**Background**

Riders of road racing bicycles need a caliper brake that grips the rim of the rear wheel and is worked by a cable from the handlebar lever. It is sold to bicycle builders and as a spare part. It is middle-priced: cost matters, but the brake is in plain view and must look good. We make about 100,000 a year.

**Goals**

- Each pad presses with at least 0.85 times the wire tension at every reach.
- The wire moves no more than 1.4 mm for each millimetre that the gap between the pads closes.
- The rider can widen the gap by at least 3 mm at the brake, without tools, to take the wheel out. The tyre is led between the pads when the wheel goes back.
- Pad wear is taken up by hand, by at least 5 mm of cable, and the setting holds on rough roads.
- The brake opens by itself. This takes 15 to 35 N of wire tension up to the rim.
- The brake can be centred over the wheel after mounting.
- End play at the pivot is at most 0.1 mm.
- Mass with pads is at most 175 g.

**Constraints**

- Frame bridge 13 to 16 mm thick, with an 8 mm recess from the far side for an M6 x 1 fastening worked by a 5 mm key.
- Rim 39 to 49 mm below the mounting hole, measured on a 20 mm rim. Rims are 19 to 23 mm wide. A 23 mm tyre must clear at every reach.
- 1.6 mm wire in 5 mm housing, arriving from above at one side. The frame has no housing stop.
- Hard stop: 600 N in the wire and 250 N of drag on each pad, with no lasting bend. Thumb force on any release control: 100 N.
- Rain, grit and road salt.
- We are a bicycle component maker. Assembly is by hand with ordinary keys and simple bench tools, with no filing or matching.

# The design

**What the reach and the hand lever allow**

On an arm that turns about a fixed point, pad force is wire tension times the wire's distance from the pivot, divided by the reach. At 49 mm reach, 0.85 asks for 0.85 × 49 = 42 mm. At 39 mm, the travel limit allows 1.4 × 39 = 55 mm. I place the wire about 46 mm from the pivot with the arms open, which grows to about 48 mm at the rim. Going to 55 mm would add force, but it needs longer cable limbs, and mass is already tight.

The other hard case is drag. Two pads at 250 N, 49 mm below the bolt, tip the brake with 500 × 49 = 24.5 N·m.

**Two crossed arms on one bolt**

The housing arrives at one side and the frame offers no stop, so the brake must hold the housing itself. A centre-pull layout would need a stop on the frame and a straddle wire. I choose a side-pull: the housing ends on the rear arm, the wire goes on to the front arm, and the tension draws the two together. It pulls the rear arm's upper end down and the front arm's cable end up, so the arms turn opposite ways and both pads close.

A second pivot with a link between the arms would give more leverage and tie the pads' movements together. It also adds a stud, a bearing and the link, and one pivot already meets the force target. Both arms therefore turn on the centre bolt, and centring is left to the spring.

**A pivot that resists the drag**

If one section of the bolt takes all 24.5 N·m, a plain 6 mm shank sees 24,500 / 21.2 = about 1,160 MPa. A 7.95 mm journal sees 24,500 / 49 = about 500 MPa. I use the larger journal, in bolt steel hardened to 36 HRC, with a 0.8 mm fillet at its root. The threads at both ends stay M6.

Each arm has a bought flanged bush, 8 x 10 x 9.5 mm, whose 15 mm flange is the thrust face. A bronze washer lies under the adjusting nut. That nut sets 0.04 mm of play for each arm, and a conical nut locks it. A plastic ring round the washer keeps grit out and carries no load.

**Forged limbs**

At 49 mm reach each pad presses with about 600 × 48 / 49 = 590 N. The front arm must curve round the tyre, and its hardest-loaded section away from the boss is 11 mm wide and 9.4 mm deep. Taken as an oval, it sees 590 × 37 / 112 = 195 MPa from the pad force and 250 × 37 / 95 = 97 MPa from the drag. Die-cast aluminium yields at about 160 MPa, so it fails. Forged 7075-T6 yields at about 500 MPa.

Closed-die forging asks for 3° of draft, rounded sections, filleted junctions and 1.2 mm of stock on the bosses' faces. Bores, seats and slots are machined afterwards. The arms are then polished and anodised.

**Shoes that land flat**

Each shoe bolt slides 12 mm in its slot. On a 20 mm rim that gives 37.8 to 49.3 mm of reach. The arms turn about 7° from fully open to that rim, so their slotted ends are splayed 7° and the pads land within a degree of flat.

The rubber pad is moulded round a sintered steel core. The shoe bolt pulls this core straight against the die-cast aluminium holder, so no rubber is squeezed in the joint. A flared fin on each holder leads the tyre in.

The pad stands 4 mm out of its holder. At 4.5 mm, on a 23 mm rim at 39 mm reach, the arms would meet their open stop after about 2.2 mm of release, short of the 3 mm asked for. With 0.5 mm less on each pad the stop comes after 2.2 + 2 × 0.5 = 3.2 mm. The price is wear life: each pad has 1.5 mm to wear, not 2 mm.

**A spring that also centres the brake**

One 2.4 mm wire spring serves both arms. Its middle lies in a groove across the bolt's collar, shut by the serrated washer. Its legs press on acetal sleeves that turn on pegs in the arms. Turning the bolt turns the spring and moves both pads sideways together. A 3 mm key reaches a socket in the bolt's nose, behind a rubber plug, and holds the setting while the mounting nut is tightened.

**Slackening the cable quickly**

Unscrewing the wear adjuster would open the brake, but slowly, and the setting would be lost. Instead the wire's anchor sits 2.4 mm off the centre of a cam in the front arm. Swinging the lever 150° moves the anchor about 3.8 mm toward the housing, which opens the pads by about 3.5 mm at middle reach. With the lever shut, the cam stands past dead centre and wire tension holds it on its stop.

The wire pulls 5.5 mm behind the cam and tries to rock it. The cam therefore has only 0.06 mm of play in the arm, and the anchor's pin 0.05 mm in the cam. A 100 N thumb force acts 29.4 mm out and meets the lever's stop lug at 6.1 mm: 100 × 29.4 / 6.1 = 480 N, or about 68 MPa in shear on a 3 mm lug.

**Taking up wear**

A hollow M6 barrel with flats slides in the rear arm. A nut lifts it 1 mm a turn. A ridge under the nut drops into a notch every half turn, and wire tension keeps it there.

**Making 100,000 a year**

- Bolts, pivot nuts, pegs and the anchor are cold-headed, which suits short round pieces with heads.
- Cam, clamp plate, serrated washer and pad cores are pressed and sintered, so their shapes release in one direction.
- Holders and adjuster nut are die-cast, with draft.
- Lever and thrust washer are stamped.
- The barrel is turned from brass.
- The return spring is bent from wire, then zinc-flake coated.
- Small plastic pieces are injection-moulded. Pads and plug are moulded in rubber.
- Bushes, wave washer, grip O-ring and plain M6 washers are bought.

**Order of assembly**

1. Press bushes and pegs, with their sleeves, into the arms, and bolt on the shoes.
2. Fit the adjuster to the rear arm, and build the release into the front arm, with its cover and clamp.
3. Lay the spring in the collar and stack rear arm, front arm, thrust washer and dust ring on the bolt.
4. Set the adjusting nut, lock it, fit the plug and hook the spring's legs behind the sleeves.
5. Add the serrated washer and the mounting nut.

**Check against the brief**

Two changes asked for below, to the front arm and to the cam's coating, aren't in the model that follows yet. They must be made before the model is released for tooling.

- Pad force: met in hard braking, friction aside. The ratio is lowest at 49 mm reach, about 0.98, or about 0.93 after the spring's share at 600 N. That leaves about 9% for the pivot's friction under drag, which must be measured. Below about 220 N in the wire, the spring's share takes it under 0.85. Any return spring does this at a light pull, so the buyer must say from what wire tension 0.85 counts.
- Wire travel: met. At 39 mm reach it is about 1.24 mm per millimetre, and about 1.3 with worn pads.
- Release: not yet shown. The sums give about 3.1 mm at 39 mm reach, against 3 mm. On a 23 mm rim at that reach the arms meet their open stop only after 3.2 mm. The margin is small, and the opening must be measured, as it hangs on how close to the rim the pads are set. If it falls short, the cam needs more throw or the pads must be thinner.
- Leading the tyre in: to be tested with wheels.
- Wear adjustment: met, 11 mm. Holding on rough roads is to be tested.
- Spring: estimated at 20 to 29 N from open to the rim; to be tested, with the open end the doubtful one.
- Centring: met, with a 3 mm key.
- End play: 2 × 0.04 = 0.08 mm as drawn, against 0.1 mm. The 0.02 mm left is about 7° of the nut, so each brake must be gauged once the nuts are locked.
- Mass: missed. The pieces add up to about 210 g. The steel lever and cam, the pad cores and the flanged bushes are the price of strength and wear life. No cheap change takes out 35 g, so the buyer must say whether about 210 g will do.
- Frame mounting: met. The nut engages 6 to 9 mm of thread over the bridge range.
- Reach: met on a 20 mm rim. On a 23 mm rim the long end is 49.0 mm.
- Rim widths: met. The pads open to about 29 mm at the shortest reach and close until they touch.
- Wire and housing: met. The barrel takes the housing in a 5.2 mm bore, and the clamp's groove suits 1.6 mm wire.
- Tyre clearance: about 2.2 mm by layout with an assumed tyre height; to be tested.
- Hard stop: missed by estimate at one fillet; the rest is to be tested. The limbs have margin, but the fillet behind the front arm's boss is estimated at 505 to 520 MPa in compression at 49 mm reach, just over yield. The arch must be thicker there, by an amount still to be worked out, which adds a little mass. The sintered cam is estimated at 230 MPa against a yield of about 280, so it belongs in the first endurance test.
- Thumb force: not shown. Besides the shear above, the lug bends: 480 × 0.75 / 2.65 = 136 MPa, and soft DC01 steel can yield at about 140 MPa. The lug's yield after half-shearing must be worked out, or the lever made of a stronger steel. The whole lever is to be tested.
- Weather: to be tested. Most steel pieces are plated, coated or stainless, and the arms are anodised. The cam is only blackened, which is little help against salt, so it needs a better coating that suits its 0.06 mm of play.
- Assembly: keys, a thin 14 mm spanner, a press, a hot-staking tool and a dial gauge for the end play are enough. That nothing needs filing is to be tested on the first pieces.
- Cost: not costed.

design.py (build123d, millimetres) builds the pieces and their assembly, and ends with product, the parts list, where each made piece names the folder of its shop programs. Its other words: bodies: what moves as one, the first standing still; joins: how the copies of a body hold; joints: a tree, each at 0 in the pose drawn; after: joints that move first; holds_by: the pair that keeps a setting, or hand, or load; lifted: off the floor for this move; flexible: thin and springy; stops: copies that meet at the end of a range; springs: their two ends; order: each copy with the way it comes from, and how far; show: about six seconds of the product at work; stands: false if it is held, hung or bolted down; mounted: what a wall, door or bench holds; comes_out: pulls right out; part_of: the larger machine; yearly: how many are made in a year; spec: the ratings, loads, sizes and flows of such a product; turn: leaves its place by turning. Part 1 of 2:

FILE: design.py
"""Single-pivot side-pull rim brake for a road bicycle."""
from functools import cache
from math import cos, degrees, radians, sin, tan

from build123d import *


# The brake's own frame: Z is the centre bolt (+Z to the front), +X points to the wheel's hub, -Y is the cable side.
LEAN, LIFT = 29.2, 47.1
M6, M4 = 6, 4
KEY, SMALL_KEY = 5.08, 3.06  # ISO 4762 sockets for 5 and 3 mm keys, before plating
PLAY = 0.1
BASE = (Align.CENTER, Align.CENTER, Align.MIN)
TOP = (Align.CENTER, Align.CENTER, Align.MAX)

# Pivot stack, from the front
CONE_D, CONE_TIP_D, CONE_H, CONE_SOCKET = 13, 7.6, 9.2, 3.2
NUT_AF, NUT_H = 14, 3
RING_D, RING_H = 16.6, 1.9
BOSS_D = 17.5
STEP_FILLET = 2  # behind the front arm's boss, at the foot of the step to its arch, which is bent most there
WASHER_D, WASHER_BORE, WASHER_T = 14.4, 6.2, 2  # bronze, under the adjusting nut and inside the dust ring
BUSH_D, BUSH_BORE, BUSH_L, BUSH_FLANGE, BUSH_WALL, BUSH_CH = 10, 8, 9.5, 15, 1, 0.6  # each flange is the thrust face behind its arm
END_PLAY = 0.04  # for each arm, set by the adjusting nut
NUT_Z = END_PLAY + WASHER_T
FRONT_BOSS, REAR_BOSS = (-10, 0), (-20, -10 - BUSH_WALL - END_PLAY)
JOURNAL_D, JOURNAL_END = 7.95, -0.3  # ends inside the front arm, so the nuts have thread to spare
JOURNAL_FILLET, STUD_FILLET = 0.8, 0.5  # where the pads' drag bends the bolt most
COLLAR_D, COLLAR, FLANGE_T = 13.6, (-30.2, REAR_BOSS[0] - BUSH_WALL), 1.2
BOLT_ENDS, RUN_OUT, ROLLED_D = (-44.2, 9.5), 1.2, 5.35  # for a rear brake bridge 13 to 16 thick; the nose ends 1.5 short of the lock nut's thread
CENTRING_SOCKET = 2.5  # under the plug, a 3 mm key turns and holds the bolt to centre the brake
SERRATED_D, SERRATED_BORE, SERRATED_T, TEETH, TOOTH_H = 13.5, 6.4, 3, 24, 0.5
MOUNT_Z, MOUNT_L, MOUNT_D, MOUNT_HEAD_D, MOUNT_HEAD_H, MOUNT_SOCKET = -37.5, 14, 7.9, 10, 3, 4  # for the frame's 8 mm recess

# Return spring and its pegs: 20 N in the brake wire with the arms open, 29 N at the rim
WIRE, LEG_ANGLE, LEG_R, LEG_ARC, ARC_TO_PEG = 2.4, 33, 45, 38, 31  # the peg rolls 3.5 out along the curved leg as the arm shuts
COIL_R, COIL_PITCH, COIL_TURNS, PRELOAD = 5.5, 2.5, 3, 17  # one coil for each arm
SPRING_X, SPRING_Z, BRIDGE, KINK, KINK_R, LEAD_IN = -4.5, COLLAR[0] + WIRE / 2, 5.3, 34, 6, 10  # the kinks locate it at both ends of its groove
COIL_ANGLE = 360 * COIL_TURNS + 90 - KINK - LEG_ANGLE
COIL = Location((SPRING_X + KINK_R, BRIDGE, SPRING_Z), 180 - KINK) * Pos(KINK_R - COIL_R, -LEAD_IN)
LEG = COIL * Location((0, 0, COIL_PITCH * COIL_ANGLE / 360), -COIL_ANGLE) * Location((COIL_R, 0, 0), -90)
PEG_D, PEG_SHANK, PEG_L, PEG_GRIP, PEG_HEAD, PEG_SEAT = 3.5, 3, 6.8, 5, 5.2, -17
SLEEVE_D, SLEEVE_BORE, SLEEVE_FLANGE, SLEEVE_L = 5.6, 3.7, 8, 6.6  # turns on the peg, so both legs run alike


def on_leg(arc):
    """A place on the spring's leg, with X along the wire."""
    return LEG * Location((0, -LEG_R, 0), -arc) * Pos(Y=LEG_R)


PEG_X, PEG_Y, LEG_Z = (on_leg(ARC_TO_PEG) * Pos(Y=(WIRE + SLEEVE_D) / 2)).position

# Cable adjuster: Z is the barrel's axis, 0 the top of the arm's eye
CABLE_Z, CABLE_ANGLE = -8, radians(6)
ADJUSTER = Plane((-42.6, -44, CABLE_Z), (-sin(CABLE_ANGLE), -cos(CABLE_ANGLE), 0), (-cos(CABLE_ANGLE), sin(CABLE_ANGLE), 0))
SEAT_D, SEAT_END_D, SEAT_L = 15, 10, 9
NOTCH_R, NOTCH_DEPTH = 5, 0.6
BARREL_FLATS, BARREL_TIP, BARREL_HEAD, BARREL_BORE = 5.2, -14, 8.5, 2.6
FERRULE_D, FERRULE_DEPTH = 5.2, 6  # takes 5 mm brake housing
GUIDE_HOLE = (5.3, 6.3, 1.5)  # keeps the barrel from turning
MOUTH_D, MOUTH_DEPTH = 8, 2
WHEEL_D, WHEEL = 15.5, (2.4, 7.4)
ORING_BORE, ORING_CORD, GROOVE_D = 13, 3, 13.5  # the ring is stretched into its groove

# Quick release: Z is the cam's axis, +X the way of the shut lever
EYE_X, EYE_Y, EYE_D, EYE = 23.2, -46.8, 19.4, (-3.5, 3.2)
LEVER_ANGLE, CAM_ANGLE, THROW, SWING = -5, 20, 2.4, 150  # shut, the cam stays past dead centre until the pads are worn out
RELEASE = Location((EYE_X, EYE_Y, 0), LEVER_ANGLE)
SWIVEL = Vector(THROW, 0).rotate(Axis.Z, CAM_ANGLE - LEVER_ANGLE)
CAM_BORE, CAM_D, SWIVEL_BORE = 12.7, 12.64, 6  # the cam and the anchor's pin run close, so the wire can't rock them onto their edges
CAM_TOP, COVER_UNDER = EYE[1] + 0.3, EYE[1] + 0.9  # the wave washer holds the cover off the cam, so the anchor can swivel
LUG_D, LUG_R, LUG_H, LUG_ANGLE = 3, 6.1, 1.5, 110  # half-sheared from the lever, it keys the cam; its track ends short of the eye's loaded side
TRACK_W, TRACK_DEPTH, TRACK_FILLET = 4, 2, 0.5  # in the back of the eye: its ends stop the lug both ways
TRACK_SHORT = degrees((TRACK_W - LUG_D) / 2 / LUG_R)
TRACK = (LUG_ANGLE - SWING + TRACK_SHORT, LUG_ANGLE - TRACK_SHORT)
TONGUE_L = 4.5  # stands in the cam's notch, above the lug, and turns the cover with the cam
LEVER_T, FOLD_R, FOLD = 2.5, 1.3, (11, 22.5)  # the paddle is folded up from the plate's edge between these, with a relief at each end
HUB, PADDLE_Y = (EYE[0] - LEVER_T, EYE[0]), -EYE_D / 2
TAB_X, TAB_Z, TAB_D = 29.4, 1.2, 12
BUTTON_D, BUTTON_T, BUTTON_PIN = 11.4, 2, 3
STAKE_D, STAKE_H = 4.4, 0.7  # the button's pin is hot-staked behind the tab
COVER_D, COVER_TOP_D, COVER_SKIRT, COVER_TOP, SCREW_SEAT = 18.2, 14.8, EYE[1] + 0.35, 7.2, 6.4
SCREW_D, SCREW_TOP_D, SCREW_H, SCREW_L = 8.2, 5.4, 3, 7
ANCHOR_D, ANCHOR_END, ANCHOR_FLANGE, ANCHOR_PIN, ANCHOR_ANGLE = 13, -18.4, 0.7, 5.95, 12  # its flat lies on its axis, so the wire can't twist it
PINCH_Z, PINCH_D, PINCH_H, PINCH_L = -13.1, 10.2, 6.2, 12
PLATE_W, PLATE_T, PLATE_HOLE = 10.6, 5.7, 6.3
GROOVE_Y, GROOVE_R, GROOVE_DEPTH, RIB_H, RIB_PITCH = 4.1, 0.8, 0.6, 0.2, 3  # for 1.6 mm brake wire; three cross ribs bite it
HEEL_Y, HEEL_H = -3.6, 0.5  # opposite the groove: the plate lies square on the wire, squeezed to 1.1, and doesn't bend the bolt

# Shoes: +X is down the tyre guide, Y runs along the rim, Z is the bolt, 0 the holder's back
REACH, SHOE_Z, SHOE_Y, SHOE_ANGLE = 40, 1, 27, 12
SPLAY = 7  # the open arms' slotted ends stand out by so much, and come parallel at the rim: the pads land flat, with a trace of toe-in
SLOT_W, SLOT_L, SLOT_ANGLE, TAB_T = 6.5, 18, 16, 5
SLOT_SHIFT, SHOE_TRAVEL = 0.6, SLOT_L - M6  # the slot's middle lies a little below the bolt; on a 20 mm rim it spans the short reach of 39 to 49
DISH_W, DISH_R = 14.6, 1
FACE_UP = 15.5  # the arms are flat inside from so far above the bolt
HOLDER_L, HOLDER_W, HOLDER_DEPTH, WALL = 57.5, 13, 8, 1.3
TOP_SAG, RIM_SAG, END_BULGE, FLOOR_DROP = 3.2, 1.2, 1.5, 5.4
FIN = [(9.2, 16, 12), (14.6, 10.4, 8), (27, -6.4, 4), (27.3, -17.9, 2), (15.6, -8.8, 4), (8, -15, 10)]  # corners and their radii
FIN_KNEE, FIN_FLARE = 15, 37
FIN_BACK = [(14.5, -3.6), (20, -0.6), (26, 3), (32, 7)]  # thickest at the knee, where a wheel's knock bends it
BACK_MIDDLE = [(-9, -2.6), (-4.5, 0), (0, 0.45), (4.5, 0.15), (9.5, -2.5), *FIN_BACK]  # the back, seen along the rim
BACK_END = [(-7, -7.6), (-2.4, -5), (2.2, -4.6), (6.4, -4.9), (10.6, -4.8), *FIN_BACK]
PAD_FACE, CHEVRONS = 12, (5, 16)  # thin enough for the release to open fully on a 23 mm rim at 39 reach
CORE_W, CORE_L, CORE_T, FLOOR = 8.2, 9, 6, 2  # the threaded boss of the core that the pad is moulded round
SPINE_W, SPINE_L, SPINE_T, SPINE_SAG = 5.6, 46, 1.8, 1.3  # the core's spine lies inside the rubber and holds it in the pocket
SPINE_HOLE, SPINE_HOLES = 2.5, (9, 14.5, 20)  # the rubber runs through them
SHOE_BOLT_D, SHOE_BOLT_H, SHOE_BOLT_L, SHOE_WASHER_T = 12.6, 4.8, 14, 1.6

# Forged limbs, a row for each section: x and y of its middle, heading, width, back, front, parting line, and 0 for oval to 1 for square
DRAFT, STOCK, BLEND = 3, 1.2, 3
TAB = [(40.5, 29.8, 0, 8.4, -10.2, 9.6, 0.6, 1), (45.4, 30.4, 0, 8.4, -9, 10.6, 2, 1), (49.4, 30.8, 0, 8.2, -7.4, 10.4, 2.6, 1),
       (52, 31, 0, 7.8, -5.2, 9.2, 2.8, 1), (53.6, 30.9, 0, 7.1, -2, 7, 2.8, 1), (54.5, 30.7, 0, 6.1, 1.4, 4.2, 2.8, 1)]
REAR_ARCH = [(-40, -41.1, 0, 4.2, -10.4, -5.8, -8, 0.2), (-35, -39.3, 0, 6, -12, -5.4, -8.2, 0.2), (-30, -36.7, 0, 8.6, -13.2, -6.4, -9.5, 0.3),
             (-24, -32.1, 0, 11.6, -14.2, -7.8, -11, 0.4), (-18, -26.8, 0, 13, -15.6, -9.3, -12.5, 0.5), (-12, -22.1, 0, 13.8, -17.2, -10.7, -14.1, 0.5),
             (-6, -19, 0, 14.4, -18.4, -11.2, -15, 0.4), (-1, -18.2, 0, 15.4, -19.2, -11.3, -15.2, 0.3), (4, -20.8, 0, 18.4, -19.6, -11.3, -15.4, 0.4),
             (9, -25.5, 0, 19, -19.6, -11, -15.8, 0.4), (14, -29, 0, 15, -19, -9.8, -15.2, 0.4), (19, -30.2, 0, 12, -17.6, -7.4, -13.2, 0.5),
             (23, -29.7, 0, 10, -17, -1.8, -10.4, 0.7), (27, -29.2, 0, 9.2, -14.8, 5, -6, 0.9), (31, -29, 0, 8.6, -13.2, 7.8, -2.8, 1),
             (35.5, -29.3, 0, 8.4, -11.8, 8.6, -1, 1), *[(x, -y, *rest) for x, y, *rest in TAB]]
REAR_STEM = [(0, 0, -90, 14, -19.4, -11.6, -15.2, 0.5), (-0.2, -6, -90, 14.4, -19.2, -11.6, -15.2, 0.5), (-0.4, -11, -90, 15.8, -19, -11.6, -15.2, 0.4),
             (-0.5, -16, -90, 20, -18.8, -11.7, -15.2, 0.3), (-0.5, -21, -90, 22, -18, -12.4, -15.2, 0.3)]
# The front arch stands 2.2 clear of a 23 mm tyre at 39 reach, and of a 25 mm tyre from 41.5, with the brake hard on
FRONT_ARCH = [(-0.5, 1, 72, 13.6, -9.6, -0.4, -7, 0.6), (2.2, 8.2, 66, 13.4, -12.8, -1.8, -7.6, 0.6), (6.2, 15.4, 55, 11.8, -18, -6.6, -12, 0.5),
              (11.4, 21.4, 43, 11, -19.4, -10, -14.4, 0.5), (17.4, 26.2, 30, 10.8, -19.4, -10.2, -14.8, 0.5), (23, 28.6, 15, 10.4, -18.2, -6.6, -12.6, 0.7),
              (27.6, 29.1, 6, 9.8, -16.4, -0.8, -8.6, 0.9), (32, 29.1, 0, 8.8, -13.4, 5, -4, 1), (36, 29.3, 0, 8.4, -11.6, 7.6, -1.4, 1), *TAB]
CABLE_LIMB = [(-0.5, -1, -90, 14, -9.6, -0.2, -7, 0.8), (1.3, -7, -90, 15.4, -9.2, 0, -7, 0.8), (5.3, -14, -90, 15, -7.4, 0.2, -5.4, 0.7),
              (10.4, -22, -90, 13.6, -5.8, 0.6, -3.8, 0.6), (15.4, -30, -90, 12, -4.8, 1.4, -2.2, 0.6), (20.1, -38, -90, 11.4, -3.6, 2.2, -1, 0.6),
              (22.2, -44, -90, 11.4, -3.4, 2.2, -1, 0.6)]
OVAL = [(0, 0.45), (0.12, 0.9), (0.35, 1.19)]  # the poles of a quarter of an oval section
REAR_PARTING, FRONT_PARTING, EYE_PARTING = REAR_STEM[0][6], CABLE_LIMB[0][6], CABLE_LIMB[-1][6]


def limb(rows, skew=0):
    """A forged limb: each section is two arches that lean in from the parting line by the draft. Skew fills out one diagonal."""
    sections = []
    for x, y, heading, width, back, front, parting, square in rows:
        arches = []
        for height, lean in ((front - parting, skew), (back - parting, -skew)):
            halves = []
            for inward in (1, -1):
                full = square + inward * lean * (1 - square)
                poles = [(0, 0), *[(u * (1 - full), v + (1.016 - v) * full) for u, v in OVAL]]
                halves.append([(0, inward * ((u - 0.5) * width + v * abs(height) * tan(radians(DRAFT))), v * height) for u, v in poles])
            arches.append(Edge.make_bezier(*halves[0], *halves[1][::-1]))
        sections.append(Location((x, y, parting), heading) * Wire(arches))
    return Solid.make_loft(sections)


def boss(diameter, faces, parting, corner=1):
    """A forged round boss with draft, and with stock on both faces."""
    r, slope = diameter / 2, tan(radians(DRAFT))
    back, front = ((r - abs(z - parting) * slope, z) for z in (faces[0] - STOCK, faces[1] + STOCK))
    with BuildPart() as part:
        with BuildSketch(Plane.XZ) as half:
            with BuildLine():
                Polyline(back, (0, back[1]), (0, front[1]), front)
                Bezier(back, (r, parting), front, weights=[1, 6, 1])
            make_face()
            fillet([v for v in half.vertices() if v.X > 0], corner)
        revolve(axis=Axis.Z)
    return part.part


def blended(body, other, radius=BLEND):
    """Two forged shapes as one, with a fillet all round their junction."""
    with BuildPart() as part:
        add(body)
        add(other)
        fillet(part.edges(Select.NEW), radius)
    return part.part


def spun(outline):
    """A round body from its half outline (r, z)."""
    with BuildPart() as part:
        with BuildSketch(Plane.XZ):
            Polygon(*outline, align=None)
        revolve(axis=Axis.Z)
    return part.part


def hexagon(flats, low, high):
    with BuildPart() as part:
        with BuildSketch(Plane.XY.offset(low)):
            RegularPolygon(flats / 2, 6, major_radius=False)
        extrude(amount=high - low)
    return part.part


def shoe_seat(side):
    """Where the shoe's bolt leaves the flat inside of an arm, with X down that flat. side: -1 on the cable side."""
    return Location((REACH, side * SHOE_Y, SHOE_Z), side * SPLAY)


def slot_plane(side):
    """The seat of the shoe's washer on an arm: X along the slot, Z outward."""
    along = Vector(cos(radians(SLOT_ANGLE)), 0, sin(radians(SLOT_ANGLE)))
    return Plane(shoe_seat(side) * Plane(Vector(0, side * TAB_T) + SLOT_SHIFT * along, along, (0, side, 0)).location)


def machined(forging, faces, side, step_fillet=0):
    """What both arms get: faced boss, chamfered bush seat, peg seat, shoe face, dish and slot."""
    with BuildPart() as arm:
        add(forging)
        with Locations((0, 0, faces[1])):
            Cylinder(BOSS_D / 2 + 1, 10, align=BASE, mode=Mode.SUBTRACT)
        with BuildPart(mode=Mode.SUBTRACT) as back:
            with Locations((0, 0, faces[0])):
                Cylinder(BOSS_D / 2 + 1, 10, align=TOP)
            if step_fillet:
                fillet(back.edges().sort_by(Axis.Z)[-1], step_fillet)
        with Locations((0, 0, faces[0])):
            Cone(BUSH_D / 2 + BUSH_WALL, BUSH_D / 2 - BUSH_WALL, 2 * BUSH_WALL, align=BASE, mode=Mode.SUBTRACT)
        Cylinder(BUSH_D / 2, 60, mode=Mode.SUBTRACT)
        with Locations((PEG_X, side * PEG_Y, PEG_SEAT)):
            Cylinder(5, 10, align=TOP, mode=Mode.SUBTRACT)
            Cylinder(PEG_SHANK / 2, PEG_GRIP + 1, align=BASE, mode=Mode.SUBTRACT)
        with BuildSketch(shoe_seat(side) * Pos(20 - FACE_UP, -5 * side, -30)):
            SlotOverall(40, 10)
        extrude(amount=50, mode=Mode.SUBTRACT)
        with BuildPart(mode=Mode.SUBTRACT) as dish:
            with BuildSketch(slot_plane(side)):
                SlotOverall(SLOT_L - SLOT_W + DISH_W, DISH_W)
            extrude(amount=5)
            fillet(dish.faces().sort_by(Axis(slot_plane(side).location))[0].edges(), DISH_R)
        with BuildSketch(slot_plane(side)):
            SlotOverall(SLOT_L, SLOT_W)
        extrude(amount=-TAB_T - 1, mode=Mode.SUBTRACT)
    return arm.part


def peg_pad(side):
    with BuildPart() as pad:
        with Locations((PEG_X, side * PEG_Y, PEG_SEAT - STOCK)):
            Cone(3, 3.6, 7, align=BASE)
        fillet(pad.edges().sort_by(Axis.Z)[0], 1)
    return pad.part


def adjuster_eye():
    with BuildPart() as eye:
        with BuildSketch(Plane(ADJUSTER.origin, ADJUSTER.x_dir, -ADJUSTER.y_dir)) as half:
            with BuildLine():
                Polyline((SEAT_D / 2, 1), (0, 1.5), (0, -SEAT_L - 0.4), (SEAT_END_D / 2, -SEAT_L))
                RadiusArc((SEAT_END_D / 2, -SEAT_L), (SEAT_D / 2, 1), -22)
            make_face()
            fillet([v for v in half.vertices() if v.X > 1], 1)
        revolve(axis=Axis(ADJUSTER.origin, ADJUSTER.z_dir))
    return eye.part


@cache
def rear_forging():
    arch = blended(blended(limb(REAR_ARCH), adjuster_eye(), 2), peg_pad(-1), 2)
    return blended(arch, blended(limb(REAR_STEM), boss(BOSS_D, REAR_BOSS, REAR_PARTING)))


def make_rear_arm():
    with BuildPart() as arm:
        add(machined(rear_forging(), REAR_BOSS, -1))
        with Locations(ADJUSTER):
            Box(20, 20, 5, align=BASE, mode=Mode.SUBTRACT)
            with Locations((0, 0, NOTCH_R - NOTCH_DEPTH)):
                Cylinder(NOTCH_R, 20, rotation=(90, 0, 0), mode=Mode.SUBTRACT)
            with Locations((0, 0, MOUTH_DEPTH - SEAT_L)):
                Cylinder(MOUTH_D / 2, 8, align=TOP, mode=Mode.SUBTRACT)
                Cone(MOUTH_D / 2, 0, 0.3 * MOUTH_D, align=BASE, mode=Mode.SUBTRACT)
        with BuildSketch(ADJUSTER):
            RectangleRounded(*GUIDE_HOLE)
        extrude(amount=-SEAT_L, mode=Mode.SUBTRACT)
    return arm.part


@cache
def front_forging():
    arch = blended(limb(FRONT_ARCH, skew=1), peg_pad(1), 2)  # deepest the way that the pad's force bends it
    cable_end = blended(limb(CABLE_LIMB), Pos(EYE_X, EYE_Y) * boss(EYE_D, EYE, EYE_PARTING))
    return blended(blended(Rot(Z=180) * boss(BOSS_D, FRONT_BOSS, FRONT_PARTING), arch), cable_end)


def make_front_arm():
    with BuildPart() as arm:
        add(machined(front_forging(), FRONT_BOSS, 1, STEP_FILLET))
        with Locations(RELEASE):
            with Locations((0, 0, EYE[1])):
                Cylinder(EYE_D / 2 + 1, 10, align=BASE, mode=Mode.SUBTRACT)
            with Locations((0, 0, EYE[0])):
                Cylinder(EYE_D / 2 + 1, 10, align=TOP, mode=Mode.SUBTRACT)
            Cylinder(CAM_BORE / 2, 20, mode=Mode.SUBTRACT)
        with BuildPart(mode=Mode.SUBTRACT) as track:  # for the lever's lug
            with BuildSketch(Plane.XY.offset(EYE[0])):
                with Locations(RELEASE):
                    SlotArc(Edge.make_circle(LUG_R, start_angle=TRACK[0], end_angle=TRACK[1]), TRACK_W)
            extrude(amount=TRACK_DEPTH, dir=(0, 0, 1))
            fillet(track.faces().sort_by(Axis.Z)[-1].edges(), TRACK_FILLET)
    return arm.part

def make_centre_bolt():
    r, stud, journal, flank = COLLAR_D / 2, ROLLED_D / 2, JOURNAL_D / 2, 0.5
    (tail, nose), (back, front) = BOLT_ENDS, COLLAR
    with BuildPart() as bolt:
        with BuildSketch(Plane.XZ) as half:
            Polygon((0, tail), (M6 / 2 - flank, tail), (M6 / 2, tail + flank), (M6 / 2, back - RUN_OUT), (stud, back - RUN_OUT), (stud, back),
                    (r - 0.3, back), (r, back + 0.3), (r, front - FLANGE_T - 1.2), (BUSH_FLANGE / 2, front - FLANGE_T), (BUSH_FLANGE / 2, front - 0.2),
                    (BUSH_FLANGE / 2 - 0.2, front), (journal, front), (journal, JOURNAL_END - 0.6), (M6 / 2, JOURNAL_END), (M6 / 2, nose - flank),
                    (M6 / 2 - flank, nose), (0, nose), align=None)
            for corner, radius in (((stud, back), STUD_FILLET), ((journal, front), JOURNAL_FILLET)):
                fillet(half.vertices().sort_by_distance(corner)[0], radius)
        revolve(axis=Axis.Z)
        add(hexagon(SMALL_KEY, nose - CENTRING_SOCKET, nose), mode=Mode.SUBTRACT)
        with Locations((SPRING_X, 0, SPRING_Z + WIRE / 2)):  # the spring's groove; on the bicycle the serrated washer shuts on the wire
            Box(WIRE + PLAY, 20, 5, align=TOP, mode=Mode.SUBTRACT)
    return bolt.part

def make_spring():
    with BuildPart() as spring:
        with BuildLine() as bridge:
            straight = Line((SPRING_X, 0, SPRING_Z), (SPRING_X, BRIDGE, SPRING_Z))
            kink = JernArc(straight @ 1, straight % 1, KINK_R, -KINK)
            Line(kink @ 1, (COIL * Pos(X=COIL_R)).position)
        with BuildSketch(Plane.XZ), Locations((SPRING_X, SPRING_Z)):
            Circle(WIRE / 2)
        sweep(path=bridge.line)
        with BuildLine() as coil:
            Helix(COIL_PITCH, LEG_Z - SPRING_Z, COIL_R, lefthand=True)
        with BuildSketch(Plane.XZ), Locations((COIL_R, 0)):
            Circle(WIRE / 2)
        add(COIL * sweep(path=coil.line, is_frenet=True, mode=Mode.PRIVATE))
        with BuildSketch(LEG * Plane.YZ.location):
            Circle(WIRE / 2)
        revolve(axis=Axis((LEG * Pos(Y=-LEG_R)).position, (0, 0, -1)), revolution_arc=LEG_ARC)
        mirror(about=Plane.XZ)
    return spring.part


KNURL_R = PEG_SHANK / 2 + 0.045
PEG_OUTLINE = [(0, PEG_GRIP), (PEG_SHANK / 2 - 0.2, PEG_GRIP), (KNURL_R, PEG_GRIP - 0.5), (KNURL_R, 0), (PEG_D / 2, 0),
               (PEG_D / 2, -PEG_L), (PEG_HEAD / 2, -PEG_L), (PEG_HEAD / 2, -PEG_L - 0.8), (PEG_HEAD / 2 - 0.5, -PEG_L - 1.3), (0, -PEG_L - 1.3)]


def make_peg():
    return spun(PEG_OUTLINE)


def make_sleeve():
    r, flange = SLEEVE_D / 2, 0.9
    with BuildPart() as sleeve:
        with BuildSketch(Plane.XZ) as half:
            Polygon((SLEEVE_BORE / 2, 0), (SLEEVE_FLANGE / 2, 0), (SLEEVE_FLANGE / 2 - 0.05, flange), (r, flange), (r - 0.06, SLEEVE_L),
                    (SLEEVE_BORE / 2 + 0.06, SLEEVE_L), align=None)
            fillet(half.vertices().sort_by_distance((r, flange))[0], 1)
        revolve(axis=Axis.Z)
    return sleeve.part


def ring(outside, bore, height):
    """A plain washer that stands on z = 0."""
    with BuildPart() as part:
        with BuildSketch():
            Circle(outside / 2)
            Circle(bore / 2, mode=Mode.SUBTRACT)
        extrude(amount=height)
    return part.part


def make_bush():
    lead = BUSH_CH * tan(radians(20))
    with BuildPart() as bush:
        with Locations((0, 0, BUSH_WALL - BUSH_L)):
            Cylinder(BUSH_D / 2, BUSH_L, align=(Align.CENTER, Align.CENTER, Align.MIN))
        chamfer(bush.edges().filter_by(GeomType.CIRCLE).sort_by(Axis.Z)[0], BUSH_CH, lead, reference=bush.faces().filter_by(GeomType.CYLINDER)[0])
        Cylinder(BUSH_FLANGE / 2, BUSH_WALL, align=(Align.CENTER, Align.CENTER, Align.MIN))
        Cylinder(BUSH_BORE / 2, 3 * BUSH_L, mode=Mode.SUBTRACT)
        fillet(bush.edges().filter_by(GeomType.CIRCLE).group_by(Axis.Z)[-1].sort_by(SortBy.RADIUS)[0], 0.9 * BUSH_WALL)  # the bend
        with Locations((0, -BUSH_FLANGE / 2, 0)):
            Box(0.1 + 0.008 * BUSH_D, BUSH_FLANGE, 3 * BUSH_L, mode=Mode.SUBTRACT)  # the joint
    return bush.part


def make_thrust_washer():
    return ring(WASHER_D, WASHER_BORE, WASHER_T)


def make_dust_ring():
    with BuildPart() as part:
        add(ring(RING_D, WASHER_D + 2 * PLAY, RING_H))
        fillet(part.faces().sort_by(Axis.Z)[-1].outer_wire().edges(), 0.4)
    return part.part


NUT_OUTLINE = [(0, 0), (NUT_AF / 2, 0), (8.1, 0.3), (8.1, 1.3), (CONE_D / 2 + 0.1, NUT_H), (0, NUT_H)]


def make_adjusting_nut():
    with BuildPart() as nut:
        add(spun(NUT_OUTLINE))
        add(hexagon(NUT_AF, 0, NUT_H), mode=Mode.INTERSECT)
        Cylinder(M6 / 2, NUT_H, align=BASE, mode=Mode.SUBTRACT)
    return nut.part


CONE_OUTLINE = [(0, 0), (CONE_D / 2 - 0.3, 0), (CONE_D / 2, 0.4), (CONE_TIP_D / 2, CONE_H - 0.2), (CONE_TIP_D / 2 - 0.2, CONE_H), (0, CONE_H)]


def make_lock_nut():
    with BuildPart() as nut:
        add(spun(CONE_OUTLINE))
        Cylinder(M6 / 2, CONE_H - CONE_SOCKET, align=BASE, mode=Mode.SUBTRACT)
        add(hexagon(KEY, CONE_H - CONE_SOCKET, CONE_H), mode=Mode.SUBTRACT)
    return nut.part


def make_plug():
    with BuildPart() as plug:
        with BuildSketch(Plane.XZ):
            with BuildLine():
                Polyline((0, 2.4), (0, 0), (3.4, 0))
                TangentArc((0, 2.4), (3.4, 0), tangent=(1, 0))
            make_face()
        revolve(axis=Axis.Z)
        add(hexagon(KEY + 0.4, -2.5, 0))  # squeezed into the key socket
        with Locations((0, 0, -2.5)):
            Cone(1.5, 1.3, 3.6, align=BASE, mode=Mode.SUBTRACT)
    return plug.part


def make_serrated_washer():
    with BuildPart() as washer:
        add(ring(SERRATED_D, SERRATED_BORE, SERRATED_T))
        with BuildPart(mode=Mode.PRIVATE) as groove:
            with BuildSketch(Plane.YZ.offset(SERRATED_D / 2)):
                Polygon((-0.7, 0), (0.7, 0), (0.1, TOOTH_H), (-0.1, TOOTH_H), align=None)
            with BuildSketch(Plane.YZ.offset(M6 / 2)):
                Polygon((-0.3, 0), (0.3, 0), (0.05, TOOTH_H / 2), (-0.05, TOOTH_H / 2), align=None)
            loft()
        with PolarLocations(0, TEETH):
            add(groove.part, mode=Mode.SUBTRACT)
    return washer.part


MOUNT_OUTLINE = [(0, 0), (MOUNT_D / 2 - 0.3, 0), (MOUNT_D / 2, -0.3), (MOUNT_D / 2, MOUNT_HEAD_H - MOUNT_L), (MOUNT_HEAD_D / 2, MOUNT_HEAD_H - MOUNT_L),
                 (MOUNT_HEAD_D / 2, 0.6 - MOUNT_L), (MOUNT_HEAD_D / 2 - 0.6, -MOUNT_L), (0, -MOUNT_L)]


def make_mounting_nut():
    with BuildPart() as nut:
        add(spun(MOUNT_OUTLINE))
        Cylinder(M6 / 2, MOUNT_L - MOUNT_SOCKET, align=TOP, mode=Mode.SUBTRACT)
        add(hexagon(KEY, -MOUNT_L, MOUNT_SOCKET - MOUNT_L), mode=Mode.SUBTRACT)
    return nut.part


BARREL_TOP = WHEEL[1] + BARREL_HEAD
BARREL_WAIST, BARREL_BELL = 4.1, 5.6  # radii at the top and the foot of the head
BARREL_FLARE = RadiusArc((BARREL_WAIST, BARREL_TOP - 0.4), (BARREL_BELL, WHEEL[1] + 0.6), -22)


def make_barrel():
    with BuildPart() as barrel:
        with BuildSketch(Plane.XZ):
            with BuildLine():
                Polyline((BARREL_BELL, WHEEL[1] + 0.6), (BARREL_BELL, WHEEL[1]), (2.4, WHEEL[1]), (2.4, WHEEL[1] - 1.5), (M6 / 2, WHEEL[1] - 1.5),
                         (M6 / 2, BARREL_TIP + 0.7), (2.3, BARREL_TIP), (0, BARREL_TIP), (0, BARREL_TOP),
                         (BARREL_WAIST - 0.4, BARREL_TOP), (BARREL_WAIST, BARREL_TOP - 0.4))
                add(BARREL_FLARE)
            make_face()
        revolve(axis=Axis.Z)
        with Locations((0, 0, BARREL_TOP)):
            Cylinder(FERRULE_D / 2, FERRULE_DEPTH, align=TOP, mode=Mode.SUBTRACT)
        Cylinder(BARREL_BORE / 2, 40, mode=Mode.SUBTRACT)
        with Locations((0, 0, WHEEL[1] - 0.5)), GridLocations(BARREL_FLATS + 2, 0, 2, 1):
            Box(2, 8, 30, align=TOP, mode=Mode.SUBTRACT)
    return barrel.part


WHEEL_MID = sum(WHEEL) / 2


def make_adjuster_nut(bore=M6):
    with BuildPart() as nut:
        with BuildSketch(Plane.XZ):  # the ridge that clicks into the eye's notch
            with BuildLine():
                Polyline((-2.2, -0.05), (-4.6, WHEEL[0]), (4.6, WHEEL[0]), (2.2, -0.05))
                ThreePointArc((2.2, -0.05), (0, -NOTCH_DEPTH), (-2.2, -0.05))
            make_face()
        extrude(amount=WHEEL_D / 2, both=True)
        with Locations((0, 0, -1)):
            Cone(6.6, 7.2, WHEEL[0] + 1, align=BASE, mode=Mode.INTERSECT)
        with BuildSketch(Plane.XZ):
            Polygon((0, WHEEL[0]), (WHEEL_D / 2 - 0.3, WHEEL[0]), (WHEEL_D / 2, WHEEL[0] + 0.5), (WHEEL_D / 2, WHEEL[1] - 0.5),
                    (WHEEL_D / 2 - 0.3, WHEEL[1]), (0, WHEEL[1]), align=None)
            with Locations(((GROOVE_D + ORING_CORD) / 2 + 0.05, WHEEL_MID)):
                Circle(ORING_CORD / 2 + 0.05, mode=Mode.SUBTRACT)
        revolve(axis=Axis.Z)
        if bore:
            Cylinder(bore / 2, 20, mode=Mode.SUBTRACT)
    return nut.part


def make_grip_ring():
    with BuildPart() as cord:
        Torus((GROOVE_D + ORING_CORD) / 2, ORING_CORD / 2)
    return cord.part


FOLD_Y, FOLD_Z = PADDLE_Y + LEVER_T + FOLD_R, HUB[1] + FOLD_R  # the fold's axis
LUG = Vector(LUG_R, 0).rotate(Axis.Z, LUG_ANGLE)


def lever_plate():
    """The lever's flat behind the eye, as far as the fold."""
    r = EYE_D / 2
    with BuildSketch() as plate:
        with BuildLine():
            hub = CenterArc((0, 0), r, 20, 250)
            Polyline(hub @ 1, (FOLD[0] - LEVER_T, PADDLE_Y), (FOLD[0] - LEVER_T, FOLD_Y + 1), (FOLD[0], FOLD_Y + 1), (FOLD[0], FOLD_Y),
                     (FOLD[1], FOLD_Y), (FOLD[1], FOLD_Y + 3), (12.5, FOLD_Y + 6), hub @ 0)
        make_face()
        for corner, radius in (((12.5, FOLD_Y + 6), 4), ((FOLD[1], FOLD_Y + 3), 1.5), ((FOLD[0] - LEVER_T, PADDLE_Y), 1.3)):
            fillet(plate.vertices().sort_by_distance(corner)[0], radius)
    return plate.sketch


def lever_paddle():
    """The paddle's outline beyond the fold, in X and Z."""
    with BuildSketch() as paddle:
        with BuildLine():
            tab = CenterArc((TAB_X, TAB_Z), TAB_D / 2, -125, 250)
            top = TangentArc(tab @ 1, (FOLD[0], FOLD_Z + 1.4), tangent=tab % 1)
            Polyline(top @ 1, (FOLD[0], FOLD_Z), (FOLD[1], FOLD_Z), (FOLD[1], FOLD_Z + 0.6), (FOLD[1] + LEVER_T, FOLD_Z + 0.6), tab @ 0)
        make_face()
        fillet(paddle.vertices().sort_by_distance(top @ 1)[0], 1.2)
    return paddle.sketch


def make_lever():
    with BuildPart() as lever:
        extrude(Pos(Z=HUB[0]) * lever_plate(), LEVER_T, dir=(0, 0, 1))
        with BuildSketch(Plane.YZ.offset(FOLD[0])), Locations((FOLD_Y, FOLD_Z)):
            Circle(FOLD_R + LEVER_T)
            Circle(FOLD_R, mode=Mode.SUBTRACT)
            Rectangle(10, 10, align=(Align.MAX, Align.MAX), mode=Mode.INTERSECT)
        extrude(amount=FOLD[1] - FOLD[0])
        extrude(Plane.XZ.offset(-PADDLE_Y) * lever_paddle(), LEVER_T, dir=(0, 1, 0))
        with Locations(LUG + (0, 0, HUB[1])):
            Cylinder(LUG_D / 2, LUG_H, align=BASE)
        with Locations(LUG + (0, 0, HUB[0])):
            Cylinder(LUG_D / 2, LUG_H, align=BASE, mode=Mode.SUBTRACT)
        with Locations(SWIVEL):
            Cylinder(SWIVEL_BORE / 2 + PLAY / 2, 30, mode=Mode.SUBTRACT)
        with Locations((TAB_X, PADDLE_Y, TAB_Z)):
            Cylinder(BUTTON_PIN / 2, 10, rotation=(90, 0, 0), mode=Mode.SUBTRACT)
    return lever.part


def cam_outline():
    with BuildSketch() as outline:
        Circle(CAM_D / 2)
        with Locations(LUG):
            Circle((LUG_D + PLAY) / 2, mode=Mode.SUBTRACT)
    return outline.sketch


def make_cam(bore=SWIVEL_BORE):
    with BuildPart() as cam:
        with BuildSketch(Plane.XY.offset(HUB[1])):
            add(cam_outline())
            with Locations(SWIVEL):
                Circle(bore / 2, mode=Mode.SUBTRACT)
        extrude(amount=CAM_TOP - HUB[1])
    return cam.part


def make_button(head_d=STAKE_D, head_h=STAKE_H):
    pin, behind = (BUTTON_PIN - PLAY) / 2, -LEVER_T
    with BuildPart() as button:
        with BuildSketch(Plane.XZ) as half:
            Polygon((0, behind), (pin, behind), (pin, 0), (BUTTON_D / 2, 0), (BUTTON_D / 2 - 0.2, BUTTON_T), (3.8, BUTTON_T),
                    (3.5, BUTTON_T - 0.2), (0, BUTTON_T - 0.2), align=None)
            fillet(half.vertices().group_by(Axis.Y)[-1].sort_by(Axis.X)[-1], 1)
        revolve(axis=Axis.Z)
        with Locations((0, 0, behind)):
            Cylinder(head_d / 2, head_h, align=TOP)
    return button.part


def make_cover():
    with BuildPart() as cover:
        with BuildSketch(Plane.XZ) as half:
            Polygon((0, COVER_UNDER), (8.1, COVER_UNDER), (8.2, COVER_SKIRT), (COVER_D / 2, COVER_SKIRT), (COVER_D / 2 - 0.1, COVER_SKIRT + 1.1),
                    (COVER_TOP_D / 2, COVER_TOP), (0, COVER_TOP), align=None)
            fillet(half.vertices().group_by(Axis.Y)[-1].sort_by(Axis.X)[-1], 0.6)
            fillet(half.vertices().sort_by_distance((8.1, COVER_UNDER, 0))[0], 0.3)
        revolve(axis=Axis.Z)
        with BuildPart(), Locations((0, 0, COVER_UNDER)):  # the tongue
            with Locations(LUG):
                Cone(LUG_D / 2 - 0.16, LUG_D / 2 - 0.03, TONGUE_L, align=TOP)
            Cone(CAM_D / 2 - 0.2, CAM_D / 2 - 0.1, TONGUE_L, align=TOP, mode=Mode.INTERSECT)
        with Locations(SWIVEL + (0, 0, SCREW_SEAT)):
            Cone(SCREW_D / 2 + 0.3, SCREW_D / 2 + 0.5, 2, align=BASE, mode=Mode.SUBTRACT)
            Cylinder(ANCHOR_PIN / 2 + 1.5 * PLAY, 5, align=TOP, mode=Mode.SUBTRACT)  # clear of the anchor: the cam takes the pull
        fillet(cover.faces().filter_by(Plane.XY).sort_by(Axis.Z)[-2].outer_wire().edges(), 0.3)
    return cover.part


def make_wave_washer():
    def crest(radius):
        return Edge.make_spline([(radius * cos(a), radius * sin(a), 0.3 + 0.3 * cos(3 * a)) for a in map(radians, range(0, 360, 10))], periodic=True)

    with BuildPart() as washer:
        extrude(Face.make_surface_from_curves(crest(6.4), crest(7.8)), amount=0.3, dir=(0, 0, 1))
    return washer.part


ANCHOR_OUTLINE = [(0, ANCHOR_END), (ANCHOR_D / 2 - 0.5, ANCHOR_END), (ANCHOR_D / 2, ANCHOR_END + 0.5), (ANCHOR_D / 2, HUB[0] - 0.3),
                  (ANCHOR_D / 2 - 0.3, HUB[0]), (ANCHOR_PIN / 2, HUB[0]), (ANCHOR_PIN / 2, SCREW_SEAT - 0.2), (ANCHOR_PIN / 2 - 0.2, SCREW_SEAT), (0, SCREW_SEAT)]
ANCHOR_TAP, ANCHOR_DRILL = SCREW_L + 1.2, SCREW_L + 3
RELIEF_D, RELIEF_DEPTH = 4.1, 0.8  # lets the cover screw's head seat on the anchor
FLAT_END = HUB[0] - ANCHOR_FLANGE
PINCH = Plane((0, 0, PINCH_Z), (1, 0, 0), (0, -1, 0))  # the anchor's flat, Z outward


def make_anchor():
    with BuildPart() as anchor:
        add(spun(ANCHOR_OUTLINE))
        with Locations((0, 0, FLAT_END)):
            Box(20, 10, 20, align=(Align.CENTER, Align.MAX, Align.MAX), mode=Mode.SUBTRACT)
        with Locations(PINCH):
            Cylinder(M6 / 2, 30, mode=Mode.SUBTRACT)
        with Locations((0, 0, SCREW_SEAT)):
            for diameter, depth in ((RELIEF_D, RELIEF_DEPTH), (M4, ANCHOR_TAP), (3.3, ANCHOR_DRILL)):
                Cylinder(diameter / 2, depth, align=TOP, mode=Mode.SUBTRACT)
    return anchor.part


def plate_outline():
    """The straight edge lies along the anchor's flange, so the plate can't turn."""
    with BuildSketch() as outline:
        Circle(PLATE_W / 2)
        Rectangle(PLATE_W, FLAT_END - PINCH_Z - PLAY, align=(Align.CENTER, Align.MIN))
        fillet(outline.vertices().group_by(Axis.Y)[-1], 1)
    return outline.sketch


def make_clamp_plate():
    with BuildPart() as plate:
        with BuildSketch(Plane.YZ):
            Polygon((-PLATE_W, 0), (HEEL_Y - 0.3, 0), (HEEL_Y, HEEL_H), (PLATE_W, HEEL_H), (PLATE_W, PLATE_T), (-PLATE_W, PLATE_T), align=None)
            with Locations((GROOVE_Y, HEEL_H + GROOVE_DEPTH - GROOVE_R)):
                Circle(GROOVE_R, mode=Mode.SUBTRACT)
        extrude(amount=PLATE_W, both=True)
        with Locations((0, GROOVE_Y, HEEL_H + GROOVE_DEPTH - RIB_H + 0.5)), GridLocations(RIB_PITCH, 0, 3, 1):
            Cylinder(0.5, 2 * GROOVE_R, rotation=(90, 0, 0))
        extrude(plate_outline(), amount=PLATE_T, mode=Mode.INTERSECT)
        Cylinder(PLATE_HOLE / 2, PLATE_T, align=BASE, mode=Mode.SUBTRACT)
    return plate.part


# Special screws: thread, length, key, depth of its socket, outline of the head (r, z)
PINCH_BOLT = (M6, PINCH_L, KEY, 3.8, [(PINCH_D / 2 - 0.3, 0), (PINCH_D / 2, 0.3), (PINCH_D / 2 - 0.1, 3), (4.6, 5.2), (3.7, PINCH_H)])
SHOE_BOLT = (M6, SHOE_BOLT_L, KEY, 3.3, [(SHOE_BOLT_D / 2 - 0.2, 0), (SHOE_BOLT_D / 2, 0.3), (5, 3), (4.5, 3.4), (4.3, 4.3), (3.8, SHOE_BOLT_H)])
COVER_SCREW = (M4, SCREW_L, SMALL_KEY, 2, [(SCREW_D / 2 - 0.2, 0), (SCREW_D / 2, 0.2), (SCREW_D / 2, 1.1), (SCREW_TOP_D / 2, SCREW_H)])


def socket_screw(thread, length, key, socket, head):
    top = head[-1][1]
    with BuildPart() as screw:
        add(spun([(0, -length), (0.4 * thread, -length), (thread / 2, 0.1 * thread - length), (thread / 2, 0), *head, (0, top)]))
        add(hexagon(key, top - socket, top), mode=Mode.SUBTRACT)
    return screw.part


def make_pinch_bolt():
    return socket_screw(*PINCH_BOLT)


def make_shoe_bolt():
    return socket_screw(*SHOE_BOLT)


def make_cover_screw():
    return socket_screw(*COVER_SCREW)


def shoe_outline(inset, fin=()):
    """The shoe's curved outline; its lower edge follows the rim, or runs out round the fin."""
    half, end = HOLDER_W / 2 - inset, HOLDER_L / 2 - END_BULGE - inset
    top, low = TOP_SAG - half, RIM_SAG + half
    with BuildSketch() as outline:
        with BuildLine():
            ThreePointArc((top, -end), (-half, 0), (top, end))
            for y in (end, -end):
                SagittaArc((top, y), (low, y), END_BULGE * y / end)
            if fin:
                Polyline((low, end), *[corner[:2] for corner in fin], (low, -end))
            else:
                ThreePointArc((low, -end), (half, 0), (low, end))
        make_face()
        for x, y, radius in [*fin, *[(x, y, 3.6 - inset) for x in (top, low) for y in (end, -end)]]:
            fillet(outline.face().vertices().sort_by(lambda v: (Vector(v) - Vector(x, y)).length)[0], radius)
    return outline.sketch


def under_rim(reach=40):
    """All that lies on the wheel's side of the holder's rim and of its flared fin."""
    with BuildPart() as part:
        with BuildSketch(Plane.XZ) as side:
            Polygon((-reach, -reach), (reach, -reach), (reach, (reach - FIN_KNEE) * tan(radians(FIN_FLARE)) - HOLDER_DEPTH),
                    (FIN_KNEE, -HOLDER_DEPTH), (-reach, -HOLDER_DEPTH), align=None)
            fillet(side.vertices().sort_by_distance((FIN_KNEE, -HOLDER_DEPTH, 0))[0], 7)
        extrude(amount=reach, both=True)
    return part.part


def from_rim(outline, height, angle):
    """A drafted prism that stands on the holder's rim."""
    rim = Plane((0, 0, -HOLDER_DEPTH), z_dir=(0, 0, height))
    with BuildPart() as prism:
        with BuildSketch(Plane.XY.offset(-HOLDER_DEPTH)):
            add(outline)
        extrude(amount=height)
        draft(prism.faces().sort_by(Axis.Z)[1:-1], rim, angle)
    return prism.part

def pocket(inset, floor=FLOOR):
    """The room for the pad in its holder; its floor is flat under the core."""
    end, flat = HOLDER_L / 2 + 1, CORE_L / 2 + 0.5
    with BuildPart() as room:
        add(from_rim(shoe_outline(inset), HOLDER_DEPTH, 2))
        with BuildSketch(Plane.YZ):
            with BuildLine():
                Line((-flat, -floor), (flat, -floor))
                for side in (1, -1):
                    TangentArc((side * flat, -floor), (side * end, -floor - FLOOR_DROP), tangent=(side, 0))
                Polyline((end, -floor - FLOOR_DROP), (end, 5), (-end, 5), (-end, -floor - FLOOR_DROP))
            make_face()
        extrude(amount=HOLDER_W, both=True, mode=Mode.SUBTRACT)
        floor_edges = [edge for face in room.faces() if face.normal_at().Z > 0.5 for edge in face.edges()]
        fillet([edge for edge in floor_edges if floor_edges.count(edge) == 1], 0.6)
    return room.part


@cache
def make_holder():
    end = HOLDER_L / 2 + 1
    with BuildPart() as holder:
        for y, back in ((-end, BACK_END), (0, BACK_MIDDLE), (end, BACK_END)):
            with BuildSketch(Plane.XZ.offset(y)):
                with BuildLine():
                    add(Edge.make_spline(back, parameters=list(range(len(back)))))
                    Polyline(back[0], (back[0][0], -10), (back[-1][0], -10), back[-1])
                make_face()
        loft()
        add(from_rim(shoe_outline(0, FIN), 15, 2), mode=Mode.INTERSECT)
        fillet(holder.faces().filter_by(GeomType.BSPLINE).sort_by(SortBy.AREA)[-1].edges(), 0.7)
        Box(HOLDER_W + 4, HOLDER_L, 2, align=BASE, mode=Mode.SUBTRACT)  # the flat that sits on the arm
        add(under_rim(), mode=Mode.SUBTRACT)
        add(pocket(WALL), mode=Mode.SUBTRACT)
        Cylinder(M6 / 2 + PLAY, 2 * HOLDER_DEPTH, mode=Mode.SUBTRACT)
    return holder.part


def make_far_holder():
    return mirror(make_holder(), Plane.XZ)

def core_boss():
    with BuildSketch() as outline:
        RectangleRounded(CORE_W, CORE_L, 2.5)
    return outline.sketch


def core_outline():
    """The boss, and the spine that follows the pad's curve."""
    end = (SPINE_L - SPINE_W) / 2
    with BuildSketch() as outline:
        SlotArc(Edge.make_three_point_arc((SPINE_SAG, -end), (0, 0), (SPINE_SAG, end)), SPINE_W)
        add(core_boss())
        fillet([v for v in outline.vertices() if abs(v.Y) < CORE_L and abs(abs(v.X) - SPINE_W / 2) < 0.3], 1)
    return outline.sketch


SPINE_PLACES = [(SPINE_SAG * (2 * y / (SPINE_L - SPINE_W)) ** 2, side * y) for y in SPINE_HOLES for side in (1, -1)]


def make_pad_core(bore=M6):
    with BuildPart() as core:
        with BuildSketch(Plane.XY.offset(-FLOOR - CORE_T)):
            add(core_outline())
            with Locations(SPINE_PLACES):
                Circle(SPINE_HOLE / 2, mode=Mode.SUBTRACT)
        extrude(amount=SPINE_T)
        with BuildSketch(Plane.XY.offset(-FLOOR)):
            add(core_boss())
        extrude(amount=-CORE_T)
        if bore:
            Cylinder(bore / 2, 30, mode=Mode.SUBTRACT)
    return core.part


def make_pad():
    with BuildPart() as pad:
        add(from_rim(shoe_outline(WALL + PLAY), HOLDER_DEPTH - PAD_FACE, 6))
        add(pocket(WALL + PLAY))
        with BuildSketch(Plane.XY.offset(-PAD_FACE)):
            for y in CHEVRONS:
                Polygon((-7, y - 5), (1.5, y), (10, y - 5), (10, y - 3.4), (1.5, y + 1.6), (-7, y - 3.4), align=None)
            mirror(about=Plane.XZ)
        extrude(amount=1.5, dir=(0, 0, 1), mode=Mode.SUBTRACT)  # the pad is worn out when these are gone
        add(make_pad_core(0), mode=Mode.SUBTRACT)
    return pad.part


LYING = Pos(Z=LIFT) * Rot(Y=LEAN)
ANCHOR = RELEASE * Location(SWIVEL, ANCHOR_ANGLE - LEVER_ANGLE)
SHOES = [shoe_seat(side) * Rot(Y=SHOE_ANGLE) * Rot(X=-90 * side) for side in (-1, 1)]

if __name__ == "__main__":
    bush, peg, sleeve, pad, core, shoe_bolt = make_bush(), make_peg(), make_sleeve(), make_pad(), make_pad_core(), make_shoe_bolt()
    shoe_washer = ring(12, 6.4, SHOE_WASHER_T)
    assembly = Compound(children=[
        LYING * make_centre_bolt(),  # Centre bolt-1
        LYING * make_spring(),  # Return spring-1
        LYING * make_rear_arm(),  # Rear arm-1
        LYING * make_front_arm(),  # Front arm-1
        *[LYING * Pos(Z=faces[0]) * Rot(X=180) * bush for faces in (REAR_BOSS, FRONT_BOSS)],  # Pivot bush
        *[LYING * Pos(PEG_X, side * PEG_Y, PEG_SEAT) * peg for side in (-1, 1)],  # Spring peg
        *[LYING * Pos(PEG_X, side * PEG_Y, PEG_SEAT - PEG_L + PLAY) * sleeve for side in (-1, 1)],  # Spring sleeve
        LYING * Pos(Z=END_PLAY) * make_thrust_washer(),  # Thrust washer-1
        LYING * Pos(Z=END_PLAY) * make_dust_ring(),  # Dust ring-1
        LYING * Location((0, 0, NUT_Z), 20) * make_adjusting_nut(),  # Adjusting nut-1
        LYING * Pos(Z=NUT_Z + NUT_H) * make_lock_nut(),  # Lock nut-1
        LYING * Pos(Z=NUT_Z + NUT_H + CONE_H) * make_plug(),  # Plug-1
        LYING * Pos(Z=MOUNT_Z) * make_serrated_washer(),  # Serrated washer-1
        LYING * Pos(Z=MOUNT_Z) * make_mounting_nut(),  # Mounting nut-1
        LYING * ADJUSTER.location * make_barrel(),  # Barrel-1
        LYING * ADJUSTER.location * make_adjuster_nut(),  # Adjuster nut-1
        LYING * ADJUSTER.location * Pos(Z=WHEEL_MID) * make_grip_ring(),  # Grip ring-1
        LYING * RELEASE * make_lever(),  # Release lever-1
        LYING * RELEASE * make_cam(),  # Release cam-1
        LYING * RELEASE * Pos(TAB_X, PADDLE_Y, TAB_Z) * Rot(X=90) * make_button(),  # Button-1
        LYING * RELEASE * Pos(Z=EYE[1]) * make_wave_washer(),  # Wave washer-1
        LYING * RELEASE * make_cover(),  # Cam cover-1
        LYING * ANCHOR * make_anchor(),  # Cable anchor-1
        LYING * ANCHOR * Pos(Z=SCREW_SEAT) * make_cover_screw(),  # Cover screw-1
        LYING * ANCHOR * PINCH.location * make_clamp_plate(),  # Clamp plate-1
        LYING * ANCHOR * PINCH.location * Pos(Z=PLATE_T) * make_pinch_bolt(),  # Pinch bolt-1
        LYING * SHOES[0] * make_holder(),  # Near holder-1
        LYING * SHOES[1] * make_far_holder(),  # Far holder-1
        *[LYING * shoe * pad for shoe in SHOES],  # Pad
        *[LYING * shoe * core for shoe in SHOES],  # Pad core
        *[LYING * shoe * Pos(Z=TAB_T) * shoe_washer for shoe in SHOES],  # Shoe washer
        *[LYING * shoe * Pos(Z=TAB_T + SHOE_WASHER_T) * shoe_bolt for shoe in SHOES],  # Shoe bolt
    ])


def at(place):
    return tuple((LYING * place).position)


def way(place, direction=(0, 0, 1)):
    return tuple(Vector(at(place * Pos(*direction))) - Vector(at(place)))


def made(name, material, finish, **more):
    return {name: {"folder": name.lower().replace(" ", "_"), "material": material, "finish": finish, **more}}


def thread(male, d, start, end):
    return {"male": male, "d": d, "pitch": {M6: 1, M4: 0.7}[d], "from": start, "to": end}


def on_z(male, d, start, end):
    return thread(male, d, [0, 0, start], [0, 0, end])


PIVOT = Location()
RIDING, BRAKING, CLOSE = 4.7, 8.7, 17  # each arm's angle: just off a 20 mm rim, hard on it, and almost pad on pad with no wheel
TAKE_UP, SHOE_TURN = 11, (15, -60)  # millimetres of the barrel; degrees that a slack shoe turns toward the arch and away
SWIVEL_TURN = [-135, 150]  # with no wire in it and the lever shut, until the pinch bolt meets the rear arm
WIRE_PULL, PAD_DRAG, THUMB = 600, 250, 100  # newtons
ALLOY, BOLT_STEEL, SOFT_STEEL = "aluminium 7075-T6", "bolt steel 23MnB4", "cold-heading steel C10C"
BUSH = {"bought": "flanged composite bush 8 x 10 x 9.5, flange 15", "material": "mild steel strip with sintered bronze and PTFE lining",
        "finish": "tin-plated steel", "grams": 2.75}
FORWARD, BACKWARD = way(PIVOT), way(PIVOT, (0, 0, -1))


def put(copies, place=PIVOT, direction=(0, 0, 1), travel=40):
    return {"put": copies.split(", "), "from": way(place, direction), "travel": travel}


def arms_at(angle, seconds, release=0):
    return {"move": {"near arm": angle, "far arm": angle, "release": release, "swivel": release}, "seconds": seconds}


def fit_pivot(n):
    behind = {"direction": (0, 0, -1)}
    return [put(f"Pivot bush-{n}", **behind), {"group": f"peg {n}", "steps": [put(f"Spring peg-{n}"), put(f"Spring sleeve-{n}")]}, put(f"@peg {n}", **behind)]


def fit_shoe(name, n):
    shoe, inward = SHOES[n - 1], (0, 0, -1)
    return [{"group": f"pad {n}", "steps": [put(f"Pad core-{n}"), put(f"Pad-{n}", shoe, inward)]},  # moulded as one
            {"group": f"shoe {n}", "steps": [put(f"{name} holder-1"), put(f"@pad {n}", shoe, inward)]},
            put(f"@shoe {n}", shoe, inward), put(f"Shoe washer-{n}", shoe), put(f"Shoe bolt-{n}", shoe)]


product = {
    "name": "Side-pull caliper rim brake",
    "yearly": 100000,
